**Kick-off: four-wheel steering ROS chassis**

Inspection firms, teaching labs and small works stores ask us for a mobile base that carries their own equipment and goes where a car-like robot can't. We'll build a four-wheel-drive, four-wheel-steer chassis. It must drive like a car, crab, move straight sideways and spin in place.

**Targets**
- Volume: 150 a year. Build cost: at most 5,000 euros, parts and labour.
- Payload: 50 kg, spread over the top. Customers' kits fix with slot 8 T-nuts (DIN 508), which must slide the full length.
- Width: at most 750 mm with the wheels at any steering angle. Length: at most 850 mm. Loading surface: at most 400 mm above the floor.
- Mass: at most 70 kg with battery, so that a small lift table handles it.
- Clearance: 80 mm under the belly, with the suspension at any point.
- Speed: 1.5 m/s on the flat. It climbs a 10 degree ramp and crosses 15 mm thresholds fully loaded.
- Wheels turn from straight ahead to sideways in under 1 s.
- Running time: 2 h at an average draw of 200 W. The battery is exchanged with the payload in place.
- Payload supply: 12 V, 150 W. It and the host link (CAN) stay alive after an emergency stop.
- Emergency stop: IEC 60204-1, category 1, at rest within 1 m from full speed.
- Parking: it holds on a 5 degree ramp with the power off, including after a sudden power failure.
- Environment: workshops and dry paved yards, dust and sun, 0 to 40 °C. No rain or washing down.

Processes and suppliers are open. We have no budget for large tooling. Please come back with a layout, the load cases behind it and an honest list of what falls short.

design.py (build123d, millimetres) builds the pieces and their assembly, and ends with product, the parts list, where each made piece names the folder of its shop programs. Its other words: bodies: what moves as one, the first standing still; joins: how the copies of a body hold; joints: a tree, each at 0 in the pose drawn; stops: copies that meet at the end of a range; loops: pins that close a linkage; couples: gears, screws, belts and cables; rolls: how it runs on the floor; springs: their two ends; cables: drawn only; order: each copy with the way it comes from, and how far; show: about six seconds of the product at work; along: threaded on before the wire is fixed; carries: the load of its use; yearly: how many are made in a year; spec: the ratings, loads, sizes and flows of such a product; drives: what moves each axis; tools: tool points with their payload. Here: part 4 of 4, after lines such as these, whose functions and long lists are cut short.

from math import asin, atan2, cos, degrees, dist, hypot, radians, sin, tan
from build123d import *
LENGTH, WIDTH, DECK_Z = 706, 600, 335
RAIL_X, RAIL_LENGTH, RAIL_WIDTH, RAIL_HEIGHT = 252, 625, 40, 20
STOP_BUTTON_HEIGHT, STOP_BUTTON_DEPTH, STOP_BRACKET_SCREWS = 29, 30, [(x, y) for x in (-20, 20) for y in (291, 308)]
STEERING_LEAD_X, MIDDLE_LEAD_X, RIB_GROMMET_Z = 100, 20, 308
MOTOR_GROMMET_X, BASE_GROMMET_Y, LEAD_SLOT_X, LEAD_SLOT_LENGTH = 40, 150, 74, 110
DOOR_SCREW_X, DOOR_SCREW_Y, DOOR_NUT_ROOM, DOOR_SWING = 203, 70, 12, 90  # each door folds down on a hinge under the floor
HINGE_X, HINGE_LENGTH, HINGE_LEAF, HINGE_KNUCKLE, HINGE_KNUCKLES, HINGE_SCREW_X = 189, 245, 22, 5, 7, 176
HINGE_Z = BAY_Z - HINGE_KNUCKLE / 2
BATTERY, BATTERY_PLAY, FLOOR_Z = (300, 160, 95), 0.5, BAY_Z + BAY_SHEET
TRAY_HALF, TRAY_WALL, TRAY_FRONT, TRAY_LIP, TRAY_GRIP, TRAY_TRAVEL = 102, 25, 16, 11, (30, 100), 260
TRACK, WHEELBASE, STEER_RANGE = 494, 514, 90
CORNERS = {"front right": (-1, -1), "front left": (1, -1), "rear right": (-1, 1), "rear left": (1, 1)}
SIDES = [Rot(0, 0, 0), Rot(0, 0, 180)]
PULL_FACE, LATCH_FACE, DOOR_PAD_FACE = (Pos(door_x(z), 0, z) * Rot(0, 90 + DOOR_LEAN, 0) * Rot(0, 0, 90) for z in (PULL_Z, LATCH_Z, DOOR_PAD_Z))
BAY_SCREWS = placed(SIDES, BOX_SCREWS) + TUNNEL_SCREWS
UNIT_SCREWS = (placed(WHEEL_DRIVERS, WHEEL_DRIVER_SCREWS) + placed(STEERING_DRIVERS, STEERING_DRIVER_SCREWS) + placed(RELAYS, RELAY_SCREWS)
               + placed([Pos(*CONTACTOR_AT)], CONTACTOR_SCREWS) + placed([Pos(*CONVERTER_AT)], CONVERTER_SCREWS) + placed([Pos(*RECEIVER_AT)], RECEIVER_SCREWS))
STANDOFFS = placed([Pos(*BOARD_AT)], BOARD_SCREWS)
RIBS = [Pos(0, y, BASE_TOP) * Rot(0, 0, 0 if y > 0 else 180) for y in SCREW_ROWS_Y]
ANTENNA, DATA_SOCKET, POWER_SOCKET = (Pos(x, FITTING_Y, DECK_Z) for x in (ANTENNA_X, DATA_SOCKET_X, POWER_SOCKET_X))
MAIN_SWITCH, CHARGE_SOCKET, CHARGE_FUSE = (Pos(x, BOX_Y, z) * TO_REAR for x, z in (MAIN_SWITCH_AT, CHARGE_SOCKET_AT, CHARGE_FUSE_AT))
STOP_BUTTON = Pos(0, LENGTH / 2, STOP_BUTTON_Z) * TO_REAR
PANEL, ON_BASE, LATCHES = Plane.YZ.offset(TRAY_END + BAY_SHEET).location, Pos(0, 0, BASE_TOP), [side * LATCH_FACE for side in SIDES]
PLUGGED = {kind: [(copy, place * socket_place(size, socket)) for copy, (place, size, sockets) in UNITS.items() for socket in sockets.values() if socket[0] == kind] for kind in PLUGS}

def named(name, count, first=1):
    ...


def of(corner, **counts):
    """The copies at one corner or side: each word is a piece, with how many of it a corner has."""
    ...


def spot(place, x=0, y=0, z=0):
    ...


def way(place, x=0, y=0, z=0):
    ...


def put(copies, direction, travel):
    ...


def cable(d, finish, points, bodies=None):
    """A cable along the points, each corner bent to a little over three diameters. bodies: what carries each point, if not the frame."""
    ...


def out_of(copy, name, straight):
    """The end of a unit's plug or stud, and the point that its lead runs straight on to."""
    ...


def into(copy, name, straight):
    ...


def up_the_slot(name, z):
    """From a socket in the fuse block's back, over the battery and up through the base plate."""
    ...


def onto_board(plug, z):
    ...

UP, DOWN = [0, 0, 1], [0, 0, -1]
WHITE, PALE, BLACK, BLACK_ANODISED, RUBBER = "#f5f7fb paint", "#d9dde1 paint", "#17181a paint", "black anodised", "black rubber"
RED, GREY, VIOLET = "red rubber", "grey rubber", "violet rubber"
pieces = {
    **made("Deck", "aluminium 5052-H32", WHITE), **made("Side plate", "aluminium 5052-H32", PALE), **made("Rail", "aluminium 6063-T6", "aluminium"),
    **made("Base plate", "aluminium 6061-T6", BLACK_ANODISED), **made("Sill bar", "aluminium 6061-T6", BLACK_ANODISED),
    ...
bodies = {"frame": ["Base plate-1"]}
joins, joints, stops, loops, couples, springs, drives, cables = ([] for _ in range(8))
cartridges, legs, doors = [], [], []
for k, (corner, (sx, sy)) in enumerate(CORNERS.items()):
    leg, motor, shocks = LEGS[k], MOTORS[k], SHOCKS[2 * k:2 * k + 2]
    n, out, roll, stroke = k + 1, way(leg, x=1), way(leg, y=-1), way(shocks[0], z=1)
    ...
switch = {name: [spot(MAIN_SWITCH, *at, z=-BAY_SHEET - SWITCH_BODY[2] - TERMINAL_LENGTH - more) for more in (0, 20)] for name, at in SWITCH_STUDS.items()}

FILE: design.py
cables += [
    cable(8, RED, out_of("Battery connector-1", "plus", 74) + [(100, 104, 208), (20, 104, 208), (20, 165, 208)] + switch["in"][::-1]),  # battery to main switch
    cable(8, RED, switch["out"] + [(2, BASE_GROMMET_Y, 228)] + into("Contactor-1", "in", 37)),
    cable(8, RED, (up_the_slot("plus", 305) + into("Contactor-1", "out", 187))[::-1]),
    cable(8, RUBBER, out_of("Battery connector-1", "minus", 74) + into("Fuse block-1", "minus", 31)),
    cable(5, RED, switch["live"] + [(20, 165, 228), (20, 112, 228)] + into("Fuse block-1", "live", 31)),  # ahead of the contactor, for controller and payload
    cable(6, RED, up_the_slot("wheels 1", 294) + into("Wheel driver-1", "supply", 1)[1:]),
    cable(6, RED, up_the_slot("wheels -1", 300) + [(-70, -13, 300)] + into("Wheel driver-2", "supply", 19)),
    cable(5, RED, out_of("Fuse block-1", "chopper", 24) + into("Brake chopper-1", "bus", 30)),
    cable(4, RED, up_the_slot("logic", 306) + onto_board("supply", 306)),
    cable(4, RED, up_the_slot("converter", 306) + [(40, -25, 306), (16, -60, 306), (16, -125, 306)] + into("Payload converter-1", "in", 22)),
    cable(4, RED, [spot(CHARGE_SOCKET, -2, 3, -18), (-32, 211, 212), spot(CHARGE_FUSE, z=-49), spot(CHARGE_FUSE, z=-34)]),  # charging socket to its fuse
    cable(4, RED, [spot(CHARGE_FUSE, 4, 0, -20), (-10, 240, 170), (-10, 200, 170), (-10, 150, 199), (-10, 94, 199), (205, 94, 199)] + into("Battery connector-1", "charging", 15.5)),
    cable(3, GREY, [spot(CHARGE_SOCKET, 4, -4, -18), (-26, 200, 219), (-5.5, BASE_GROMMET_Y, 219), (-5.5, BASE_GROMMET_Y, 304), (-15, 125, 304), (-15, 90, 304), *onto_board("charging", 305)]),  # interlock
    cable(3, GREY, out_of("Contactor-1", "coil", 11) + [(12, 160, 293), (13.5, 135, 311), *onto_board("coil", 311)]),
    *[cable(3, GREY, out_of(f"Brake relay-{k}", "coil", 11) + onto_board(plug, 326)) for k, plug in enumerate(("front relay", "rear relay"), 1)],
    cable(4, "yellow rubber", [spot(STOP_BUTTON, 0, -9, -23), (0, 330, RIB_GROMMET_Z), (0, 298, RIB_GROMMET_Z), (-32, 258, 305), (-32, 185, 312), (-17, 135, 312), (-17, 90, 312), *onto_board("stop", 311)]),
    cable(3, GREY, out_of("Radio receiver-1", "signal", 11) + [(-45, 205, 285), (-25, 170, 290), (-24, 130, 304), (-24, 90, 304), *onto_board("radio", 304)]),
    cable(4, VIOLET, onto_board("CAN right", 320)[::-1] + [(-95, 13, 320)] + into("Wheel driver-2", "CAN", 19)),
    cable(4, VIOLET, onto_board("CAN left", 326)[::-1] + [(95, -13, 326)] + into("Wheel driver-1", "CAN", 19)),
    # Each lead to the deck lies in a loop 200 mm longer than its way, so that it is plugged and unplugged with the deck raised.
    cable(4, VIOLET, [spot(DATA_SOCKET, z=-18), spot(DATA_SOCKET, z=-38), (-150, 305, 297), (-150, 276, 297), (-40, 270, 297), (-40, 190, 299), (-23.5, 135, 311), (-23.5, 90, 311), *onto_board("host", 311)]),
    cable(2.5, RUBBER, [spot(ANTENNA, z=-14), spot(ANTENNA, z=-23), (-140, 283, 314), (-140, 303, 320), (-5, 303, 320)] + into("Radio receiver-1", "antenna", 16)),
    cable(4, "orange rubber", out_of("Payload converter-1", "out", 22) + [(25, -125, 312), (25, 150, 312), (25, 180, 324), (45, 236, 324), (45, 272, 300), (45, 304, 300), (160, 304, 300), (160, 276, 298),
                                                                         spot(POWER_SOCKET, z=-37), spot(POWER_SOCKET, z=-18)]),
    {"d": 1.6, "finish": RUBBER, "through": [["frame", spot(DATA_SOCKET, x, 0, z), direction] for x, z, direction in (
        (1, 21.5, [0.4, 0, 0.9]), (15, 31, [1, 0, 0]), (29, 19, [0, 0, -1]), (17.5, 3, [-0.8, 0, -0.6]))]},  # the cap's tether
]

for k, (name, side) in enumerate(zip(("left", "right"), SIDES)):
    n, face, pad = k + 1, side * PULL_FACE, ["Door pad-1"] * k
    latch = of(k, Latch_body=1, Latch_stem=1, Latch_cam=1, Latch_screw=1)
    bodies |= {f"{name} door": of(k, Door=1, Door_leaf=1, Door_screw=2, Door_nut=2, Door_pull=1, Pull_screw=2, Pull_nut=2, Latch_body=1, Latch_nut=1) + pad, f"{name} latch": latch[1:]}
    joints += [{"name": f"{name} door", "type": "hinge", "on": "frame", "moves": f"{name} door", "at": spot(side, HINGE_X, 0, HINGE_Z), "axis": way(side, y=1), "range": [0, DOOR_SWING],
                "after": {f"{name} latch": 90}, "holds_by": [f"Latch cam-{n}", "Base plate-1"]},
               {"name": f"{name} latch", "type": "hinge", "on": f"{name} door", "moves": f"{name} latch", "at": spot(LATCHES[k]), "axis": way(LATCHES[k], z=1), "range": [0, 90], "holds_by": latch[1::-1]}]
    stops.append({"joint": f"{name} door", "at": DOOR_SWING, "between": of(k, Door_leaf=1, Fixed_leaf=1)})
    joins += [[copy, f"Door-{n}", "press"] for copy in of(k, Door_nut=2, Pull_nut=2)] + [[copy, f"Tray guide-{n}", "press"] for copy in of(k, Guide_nut=4, Tray_stop=1)]
    doors += [{"group": f"{name} door", "steps": [
        {"put": of(k, Door=1)}, put(of(k, Pull_nut=2), way(face, z=-1), 8), put(of(k, Door_nut=2), UP, 8), put(of(k, Door_pull=1), way(face, z=1), 10), put(of(k, Pull_screw=2), way(face, z=1), 20),
        put(latch[:2], way(face, z=1), 20), put(of(k, Latch_nut=1), way(face, z=-1), 20), *[put([copy], way(face, z=-1), 10) for copy in latch[2:] + pad],
        put(of(k, Door_leaf=1, Fixed_leaf=1), DOWN, 10), put(of(k, Door_screw=2), DOWN, 15)]},
        {"put": [f"@{name} door"], "path": [[0, 0, -20], way(side, x=110)]}, put(of(k, Hinge_screw=2), DOWN, 15)]

# The drawer carries the pack onto its connector, and the shut door's pad holds it there.
bodies["drawer"] = of(0, Battery_tray=1, Battery_locator=2, Strap_stud=2, Battery=1, Battery_strap=1, Battery_pad=2, Strap_nut=2)
joints.append({"name": "drawer", "type": "slide", "on": "frame", "moves": "drawer", "at": [0, 0, FLOOR_Z], "axis": [-1, 0, 0], "range": [0, TRAY_TRAVEL], "after": {"right latch": 90, "right door": DOOR_SWING}})
stops += [{"joint": "drawer", "at": 0, "between": ["Battery tray-1", "Fuse panel-1"]}, {"joint": "drawer", "at": TRAY_TRAVEL, "between": ["Battery tray-1", "Tray stop-1"]}]

RIB_NAMES = ("End rib-1", "Middle rib-1", "Middle rib-2", "End rib-2")
joins += [[pad, "Battery strap-1", "glue"] for pad in named("Battery pad", 2)] + [["Door pad-1", "Door-2", "glue"]]
# Nuts, studs and standoffs are self-clinching: pressing them in flows the sheet into their grooves
joins += [[copy, rib_name, "press"] for row, rib_name in enumerate(RIB_NAMES) for copy in of(row, Rib_nut=4, Rail_nut=2)]
joins += [[copy, host, "press"] for copies, host in ((named("Deck nut", 8), "Deck-1"), (of(0, Standoff=len(STANDOFFS), Bracket_stud=16), "Base plate-1"),
                                                     (of(0, Battery_locator=2, Strap_stud=2), "Battery tray-1"), (of(0, Fuse_panel_nut=4, Panel_stud=4), "Fuse panel-1")) for copy in copies]
plugs = [(f"{kind}-{k}", host, way(place, z=1)) for kind, sockets in PLUGGED.items() for k, (host, place) in enumerate(sockets, 1)]
joins += [[plug, host, "press"] for plug, host, _ in plugs]


def plug_in(hosts, straight, then):
    """Steps that push home the plugs of these units: the straight way of each."""
    ways = {}
    for plug, host, direction in plugs:
        if host in hosts:
            ways.setdefault(tuple(direction), []).append(plug)
    return [{"put": copies, "path": [[straight * v for v in direction], then]} for direction, copies in ways.items()]


ON_TOP = of(0, Wheel_driver=2, Steering_driver=4, Brake_relay=2, Contactor=1, Payload_converter=1, Radio_receiver=1)
order = [{"put": ["Base plate-1"]}, put(of(0, Standoff=len(STANDOFFS), Bracket_stud=16), DOWN, 25), *cartridges]
for row, (rib_name, grommets) in enumerate(zip(RIB_NAMES, (["Blind grommet-1"], of(0, Rib_grommet=6), of(1, Rib_grommet=6), ["Rib grommet-13"]))):
    order += [{"group": f"rib {row + 1}", "steps": [{"put": [rib_name]}, put(of(row, Rib_nut=4), UP, 8), put(of(row, Rail_nut=2), DOWN, 8), put(grommets, way(RIBS[row], y=1), 12)]},
              put([f"@rib {row + 1}"], UP, 70) if "Middle" in rib_name else put([f"@rib {row + 1}"], way(RIBS[row], y=1), 30)]
order += [
    put(named("Rib screw", 16), DOWN, 20), put(named("Sill bar", 2), DOWN, 20), put(named("Sill screw", 4), UP, 20), put(of(0, Plate_grommet=5, Slot_grommet=1), UP, 15),
    put(ON_TOP + ["Controller board-1"], UP, 70), put(named("Unit screw", len(UNIT_SCREWS)) + named("Board screw", len(STANDOFFS)), UP, 60),
    put(named("Cable post", 4), UP, 70), put(named("Post screw", 4), DOWN, 20), put(named("Cable clip", 4), UP, 15), put(named("Clip screw", 4), UP, 15),
    {"group": "stop", "steps": [{"put": ["Stop bracket-1"]}, put(["Stop button-1"], [0, 1, 0], 35), put(["Panel nut-3"], [0, -1, 0], 35)]},
    put(["@stop"], [0, 1, 0], 75), put(named("Stop bracket screw", 4), DOWN, 15),
    # The fuse panel and the chopper are hung under the plate and wired while they lie open.
    {"group": "fuse panel", "steps": [{"put": ["Fuse panel-1"]}, put(named("Fuse panel nut", 2), DOWN, 8), put(named("Fuse panel nut", 2, 3), UP, 8), put(named("Panel stud", 4), [-1, 0, 0], 15),
                                      put(["Fuse block-1"], [1, 0, 0], 30), put(named("Unit nut", 2, 3), [1, 0, 0], 35)]},
    put(["@fuse panel"], DOWN, 30), put(named("Panel top screw", 2), UP, 65), put(["Brake chopper-1"], DOWN, 30), put(named("Chopper screw", 2), DOWN, 35),
    *plug_in(ON_TOP, 10, [0, 0, 70]), *plug_in(["Fuse block-1", "Brake chopper-1"], 25, [0, 0, -140]), *legs,
    {"group": "strap", "steps": [{"put": ["Battery strap-1"]}, put(named("Battery pad", 2), DOWN, 110)]},
    {"group": "drawer", "steps": [{"put": ["Battery tray-1"]}, put(of(0, Battery_locator=2, Strap_stud=2), DOWN, 15), put(["Battery-1"], UP, 40), put(["@strap"], UP, 105), put(named("Strap nut", 2), UP, 110)]},
    *[{"group": f"guide {k + 1}", "steps": [{"put": of(k, Tray_guide=1)}, put(of(k, Guide_nut=4), UP, 8), put(of(k, Tray_stop=1), UP, 15)]} for k in range(2)],
    {"group": "tunnel", "steps": [{"put": ["Battery tunnel-1"]}, put(["@drawer"], UP, 140), put(["@guide 1", "@guide 2"], UP, 140), put(named("Guide screw", 4), DOWN, 15)]},
    {"group": "rear box", "steps": [{"put": ["Rear box-1"]}, put(["Main switch-1"], [0, -1, 0], 30), put(["Charging socket-1", "Charging socket cap-1"], [0, 1, 0], 30), put(["Charging fuse-1"], [0, 1, 0], 40),
                                    put(["Panel nut-4"], [0, 1, 0], 30), put(["Panel nut-5", "Fuse nut-1"], [0, -1, 0], 40)]},
    put(["@tunnel"], DOWN, 140), put(["Front box-1"], DOWN, 140), put(["@rear box"], DOWN, 140), put(named("Bay screw", len(BAY_SCREWS)), DOWN, 150), put(named("Panel foot screw", 2), DOWN, 15),
    put(["Battery connector-1"], [1, 0, 0], 120), put(named("Unit nut", 2), [1, 0, 0], 110), *plug_in(["Battery connector-1"], 10, [130, 0, 0]), *doors,
    {"group": "deck", "steps": [{"put": ["Deck-1"]}, put(named("Deck nut", 4), [-1, 0, 0], 8), put(named("Deck nut", 4, 5), [1, 0, 0], 8), put(["Antenna base-1"], UP, 25),
                                put(["Data socket-1", "Data socket cap-1"], UP, 25), put(["Power socket-1", "Power socket ring-1"], UP, 25), put(["Antenna nut-1", *named("Panel nut", 2)], DOWN, 25)]},
    put(["@deck"], UP, 70), put(named("Rail", 2), UP, 20), put(named("Rail screw", 8), UP, 30)]
for i, side in enumerate(SIDES):
    order += [put([f"Side plate-{i + 1}"], way(side, x=1), 15), put(of(i, Upper_side_screw=4, Lower_side_screw=2), way(side, x=1), 15)]


def steer(angle):
    return {f"{corner} steering": angle(sx, sy) for corner, (sx, sy) in CORNERS.items()}


SPIN_ANGLE = round(degrees(atan2(WHEELBASE, TRACK)))
product = {
    "name": "Four-wheel-steer ROS chassis",
    "yearly": 150,
    "pieces": pieces, "bodies": bodies, "joins": joins, "joints": joints, "stops": stops, "loops": loops, "couples": couples, "springs": springs, "drives": drives,
    # Load at 25.6 V: rated 4 x 9.5 A (wheels) + 4 x 4.7 A (steering) + 9 A (payload, controller) = 66 A; peak 4 x 18 + 4 x 10 + 9 = 121 A, for 3 s at most.
    # 25.6 V main: battery, 75 A and 150 A for 10 s, 100 A fuse -> drawer connector -> main switch -> contactor -> fuse block, each 150 A; 16 mm2, plus and minus.
    # 25.6 V drives: fuse block -> two wheel drivers (40 A fuses, 2 x 6 mm2), four steering drivers (10 A, 2 x 1.5 mm2) and the brake chopper (30 A, 2 x 4 mm2).
    # 25.6 V live, ahead of the contactor: main switch -> fuse block -> controller (5 A; 3 A on the board; 5 V 1 A for the receiver, 3.3 V) and converter (10 A) -> 12 V 15 A at the deck's power socket.
    # Charging, 29.2 V 10 A: rear socket -> 15 A fuse -> drawer connector -> the pack's diode, so the pins are dead. The charger bridges the third pin, and the controller then keeps the contactor open.
    # Hub motors and their encoders: a channel of that side's wheel driver, 18 A peak, by one hybrid cable through axle, leg and steering shaft; the channel's phase tap -> brake relay.
    # Steering motors, their encoders and the absolute encoders: that corner's steering driver, 10 A peak, by a phase cable and two signal cables, which the motors and encoders come with.
    # CAN and the run line: controller -> each wheel driver -> its two steering drivers; CAN also to the data socket. Antenna base -> radio receiver -> controller.
    # Start: the controller finds the drive bus dead (else the contactor has welded, and it refuses), charges it through 10 ohm, and then switches on the coils of contactor and brake relays.
    # Stop button (IEC 60204-1, category 1): it opens the run line. The drivers brake at 2 m/s2, from 1.8 m/s in 0.9 s and 0.8 m, and turn the wheels to an X, in which they cannot roll.
    # 1.2 to 1.9 s after the button, a timer that needs no software drops all coils: the contactor cuts the drives, and the relays short the hub motors' phases.
    # The relays also brake when the power fails; the chopper takes the braking energy whenever the battery can't. Switching off parks the wheels in the X too. There are no friction brakes or fans.
    "cables": cables,
    "order": order,
    "rolls": {"along": [0, -1, 0], "wheels": [[f"{corner} drive", f"Tyre-{k + 1}"] for k, corner in enumerate(CORNERS)]},
    "tools": [{"on": "Deck-1", "at": [0, 0, DECK_Z + RAIL_HEIGHT], "payload_kg": 50}],
    "carries": [{"on": named("Rail", 2), "newtons": 490}],
    "show": [{"move": {"roll": 400}, "seconds": 1.4},
             {"move": steer(lambda sx, sy: -25 * sy), "seconds": 0.7},  # cornering
             {"move": steer(lambda sx, sy: sx * sy * SPIN_ANGLE), "seconds": 0.8},  # spinning in place
             {"move": steer(lambda sx, sy: STEER_RANGE), "seconds": 0.9},  # sideways
             {"move": steer(lambda sx, sy: 0), "seconds": 0.8},
             {"move": {"front right suspension": 30}, "seconds": 0.4}, {"move": {"front right suspension": 0}, "seconds": 0.4},  # one wheel rides a bump
             {"move": {"roll": 0}, "seconds": 1.4}],
    "spec": {"size": [WIDTH, LENGTH + STOP_BUTTON_HEIGHT, None], "grams": 61000, "volts": 25.6,
             "loads": [{"on": "Rail-1", "newtons": 245, "way": DOWN}, {"on": "Rail-2", "newtons": 245, "way": DOWN}]},
}
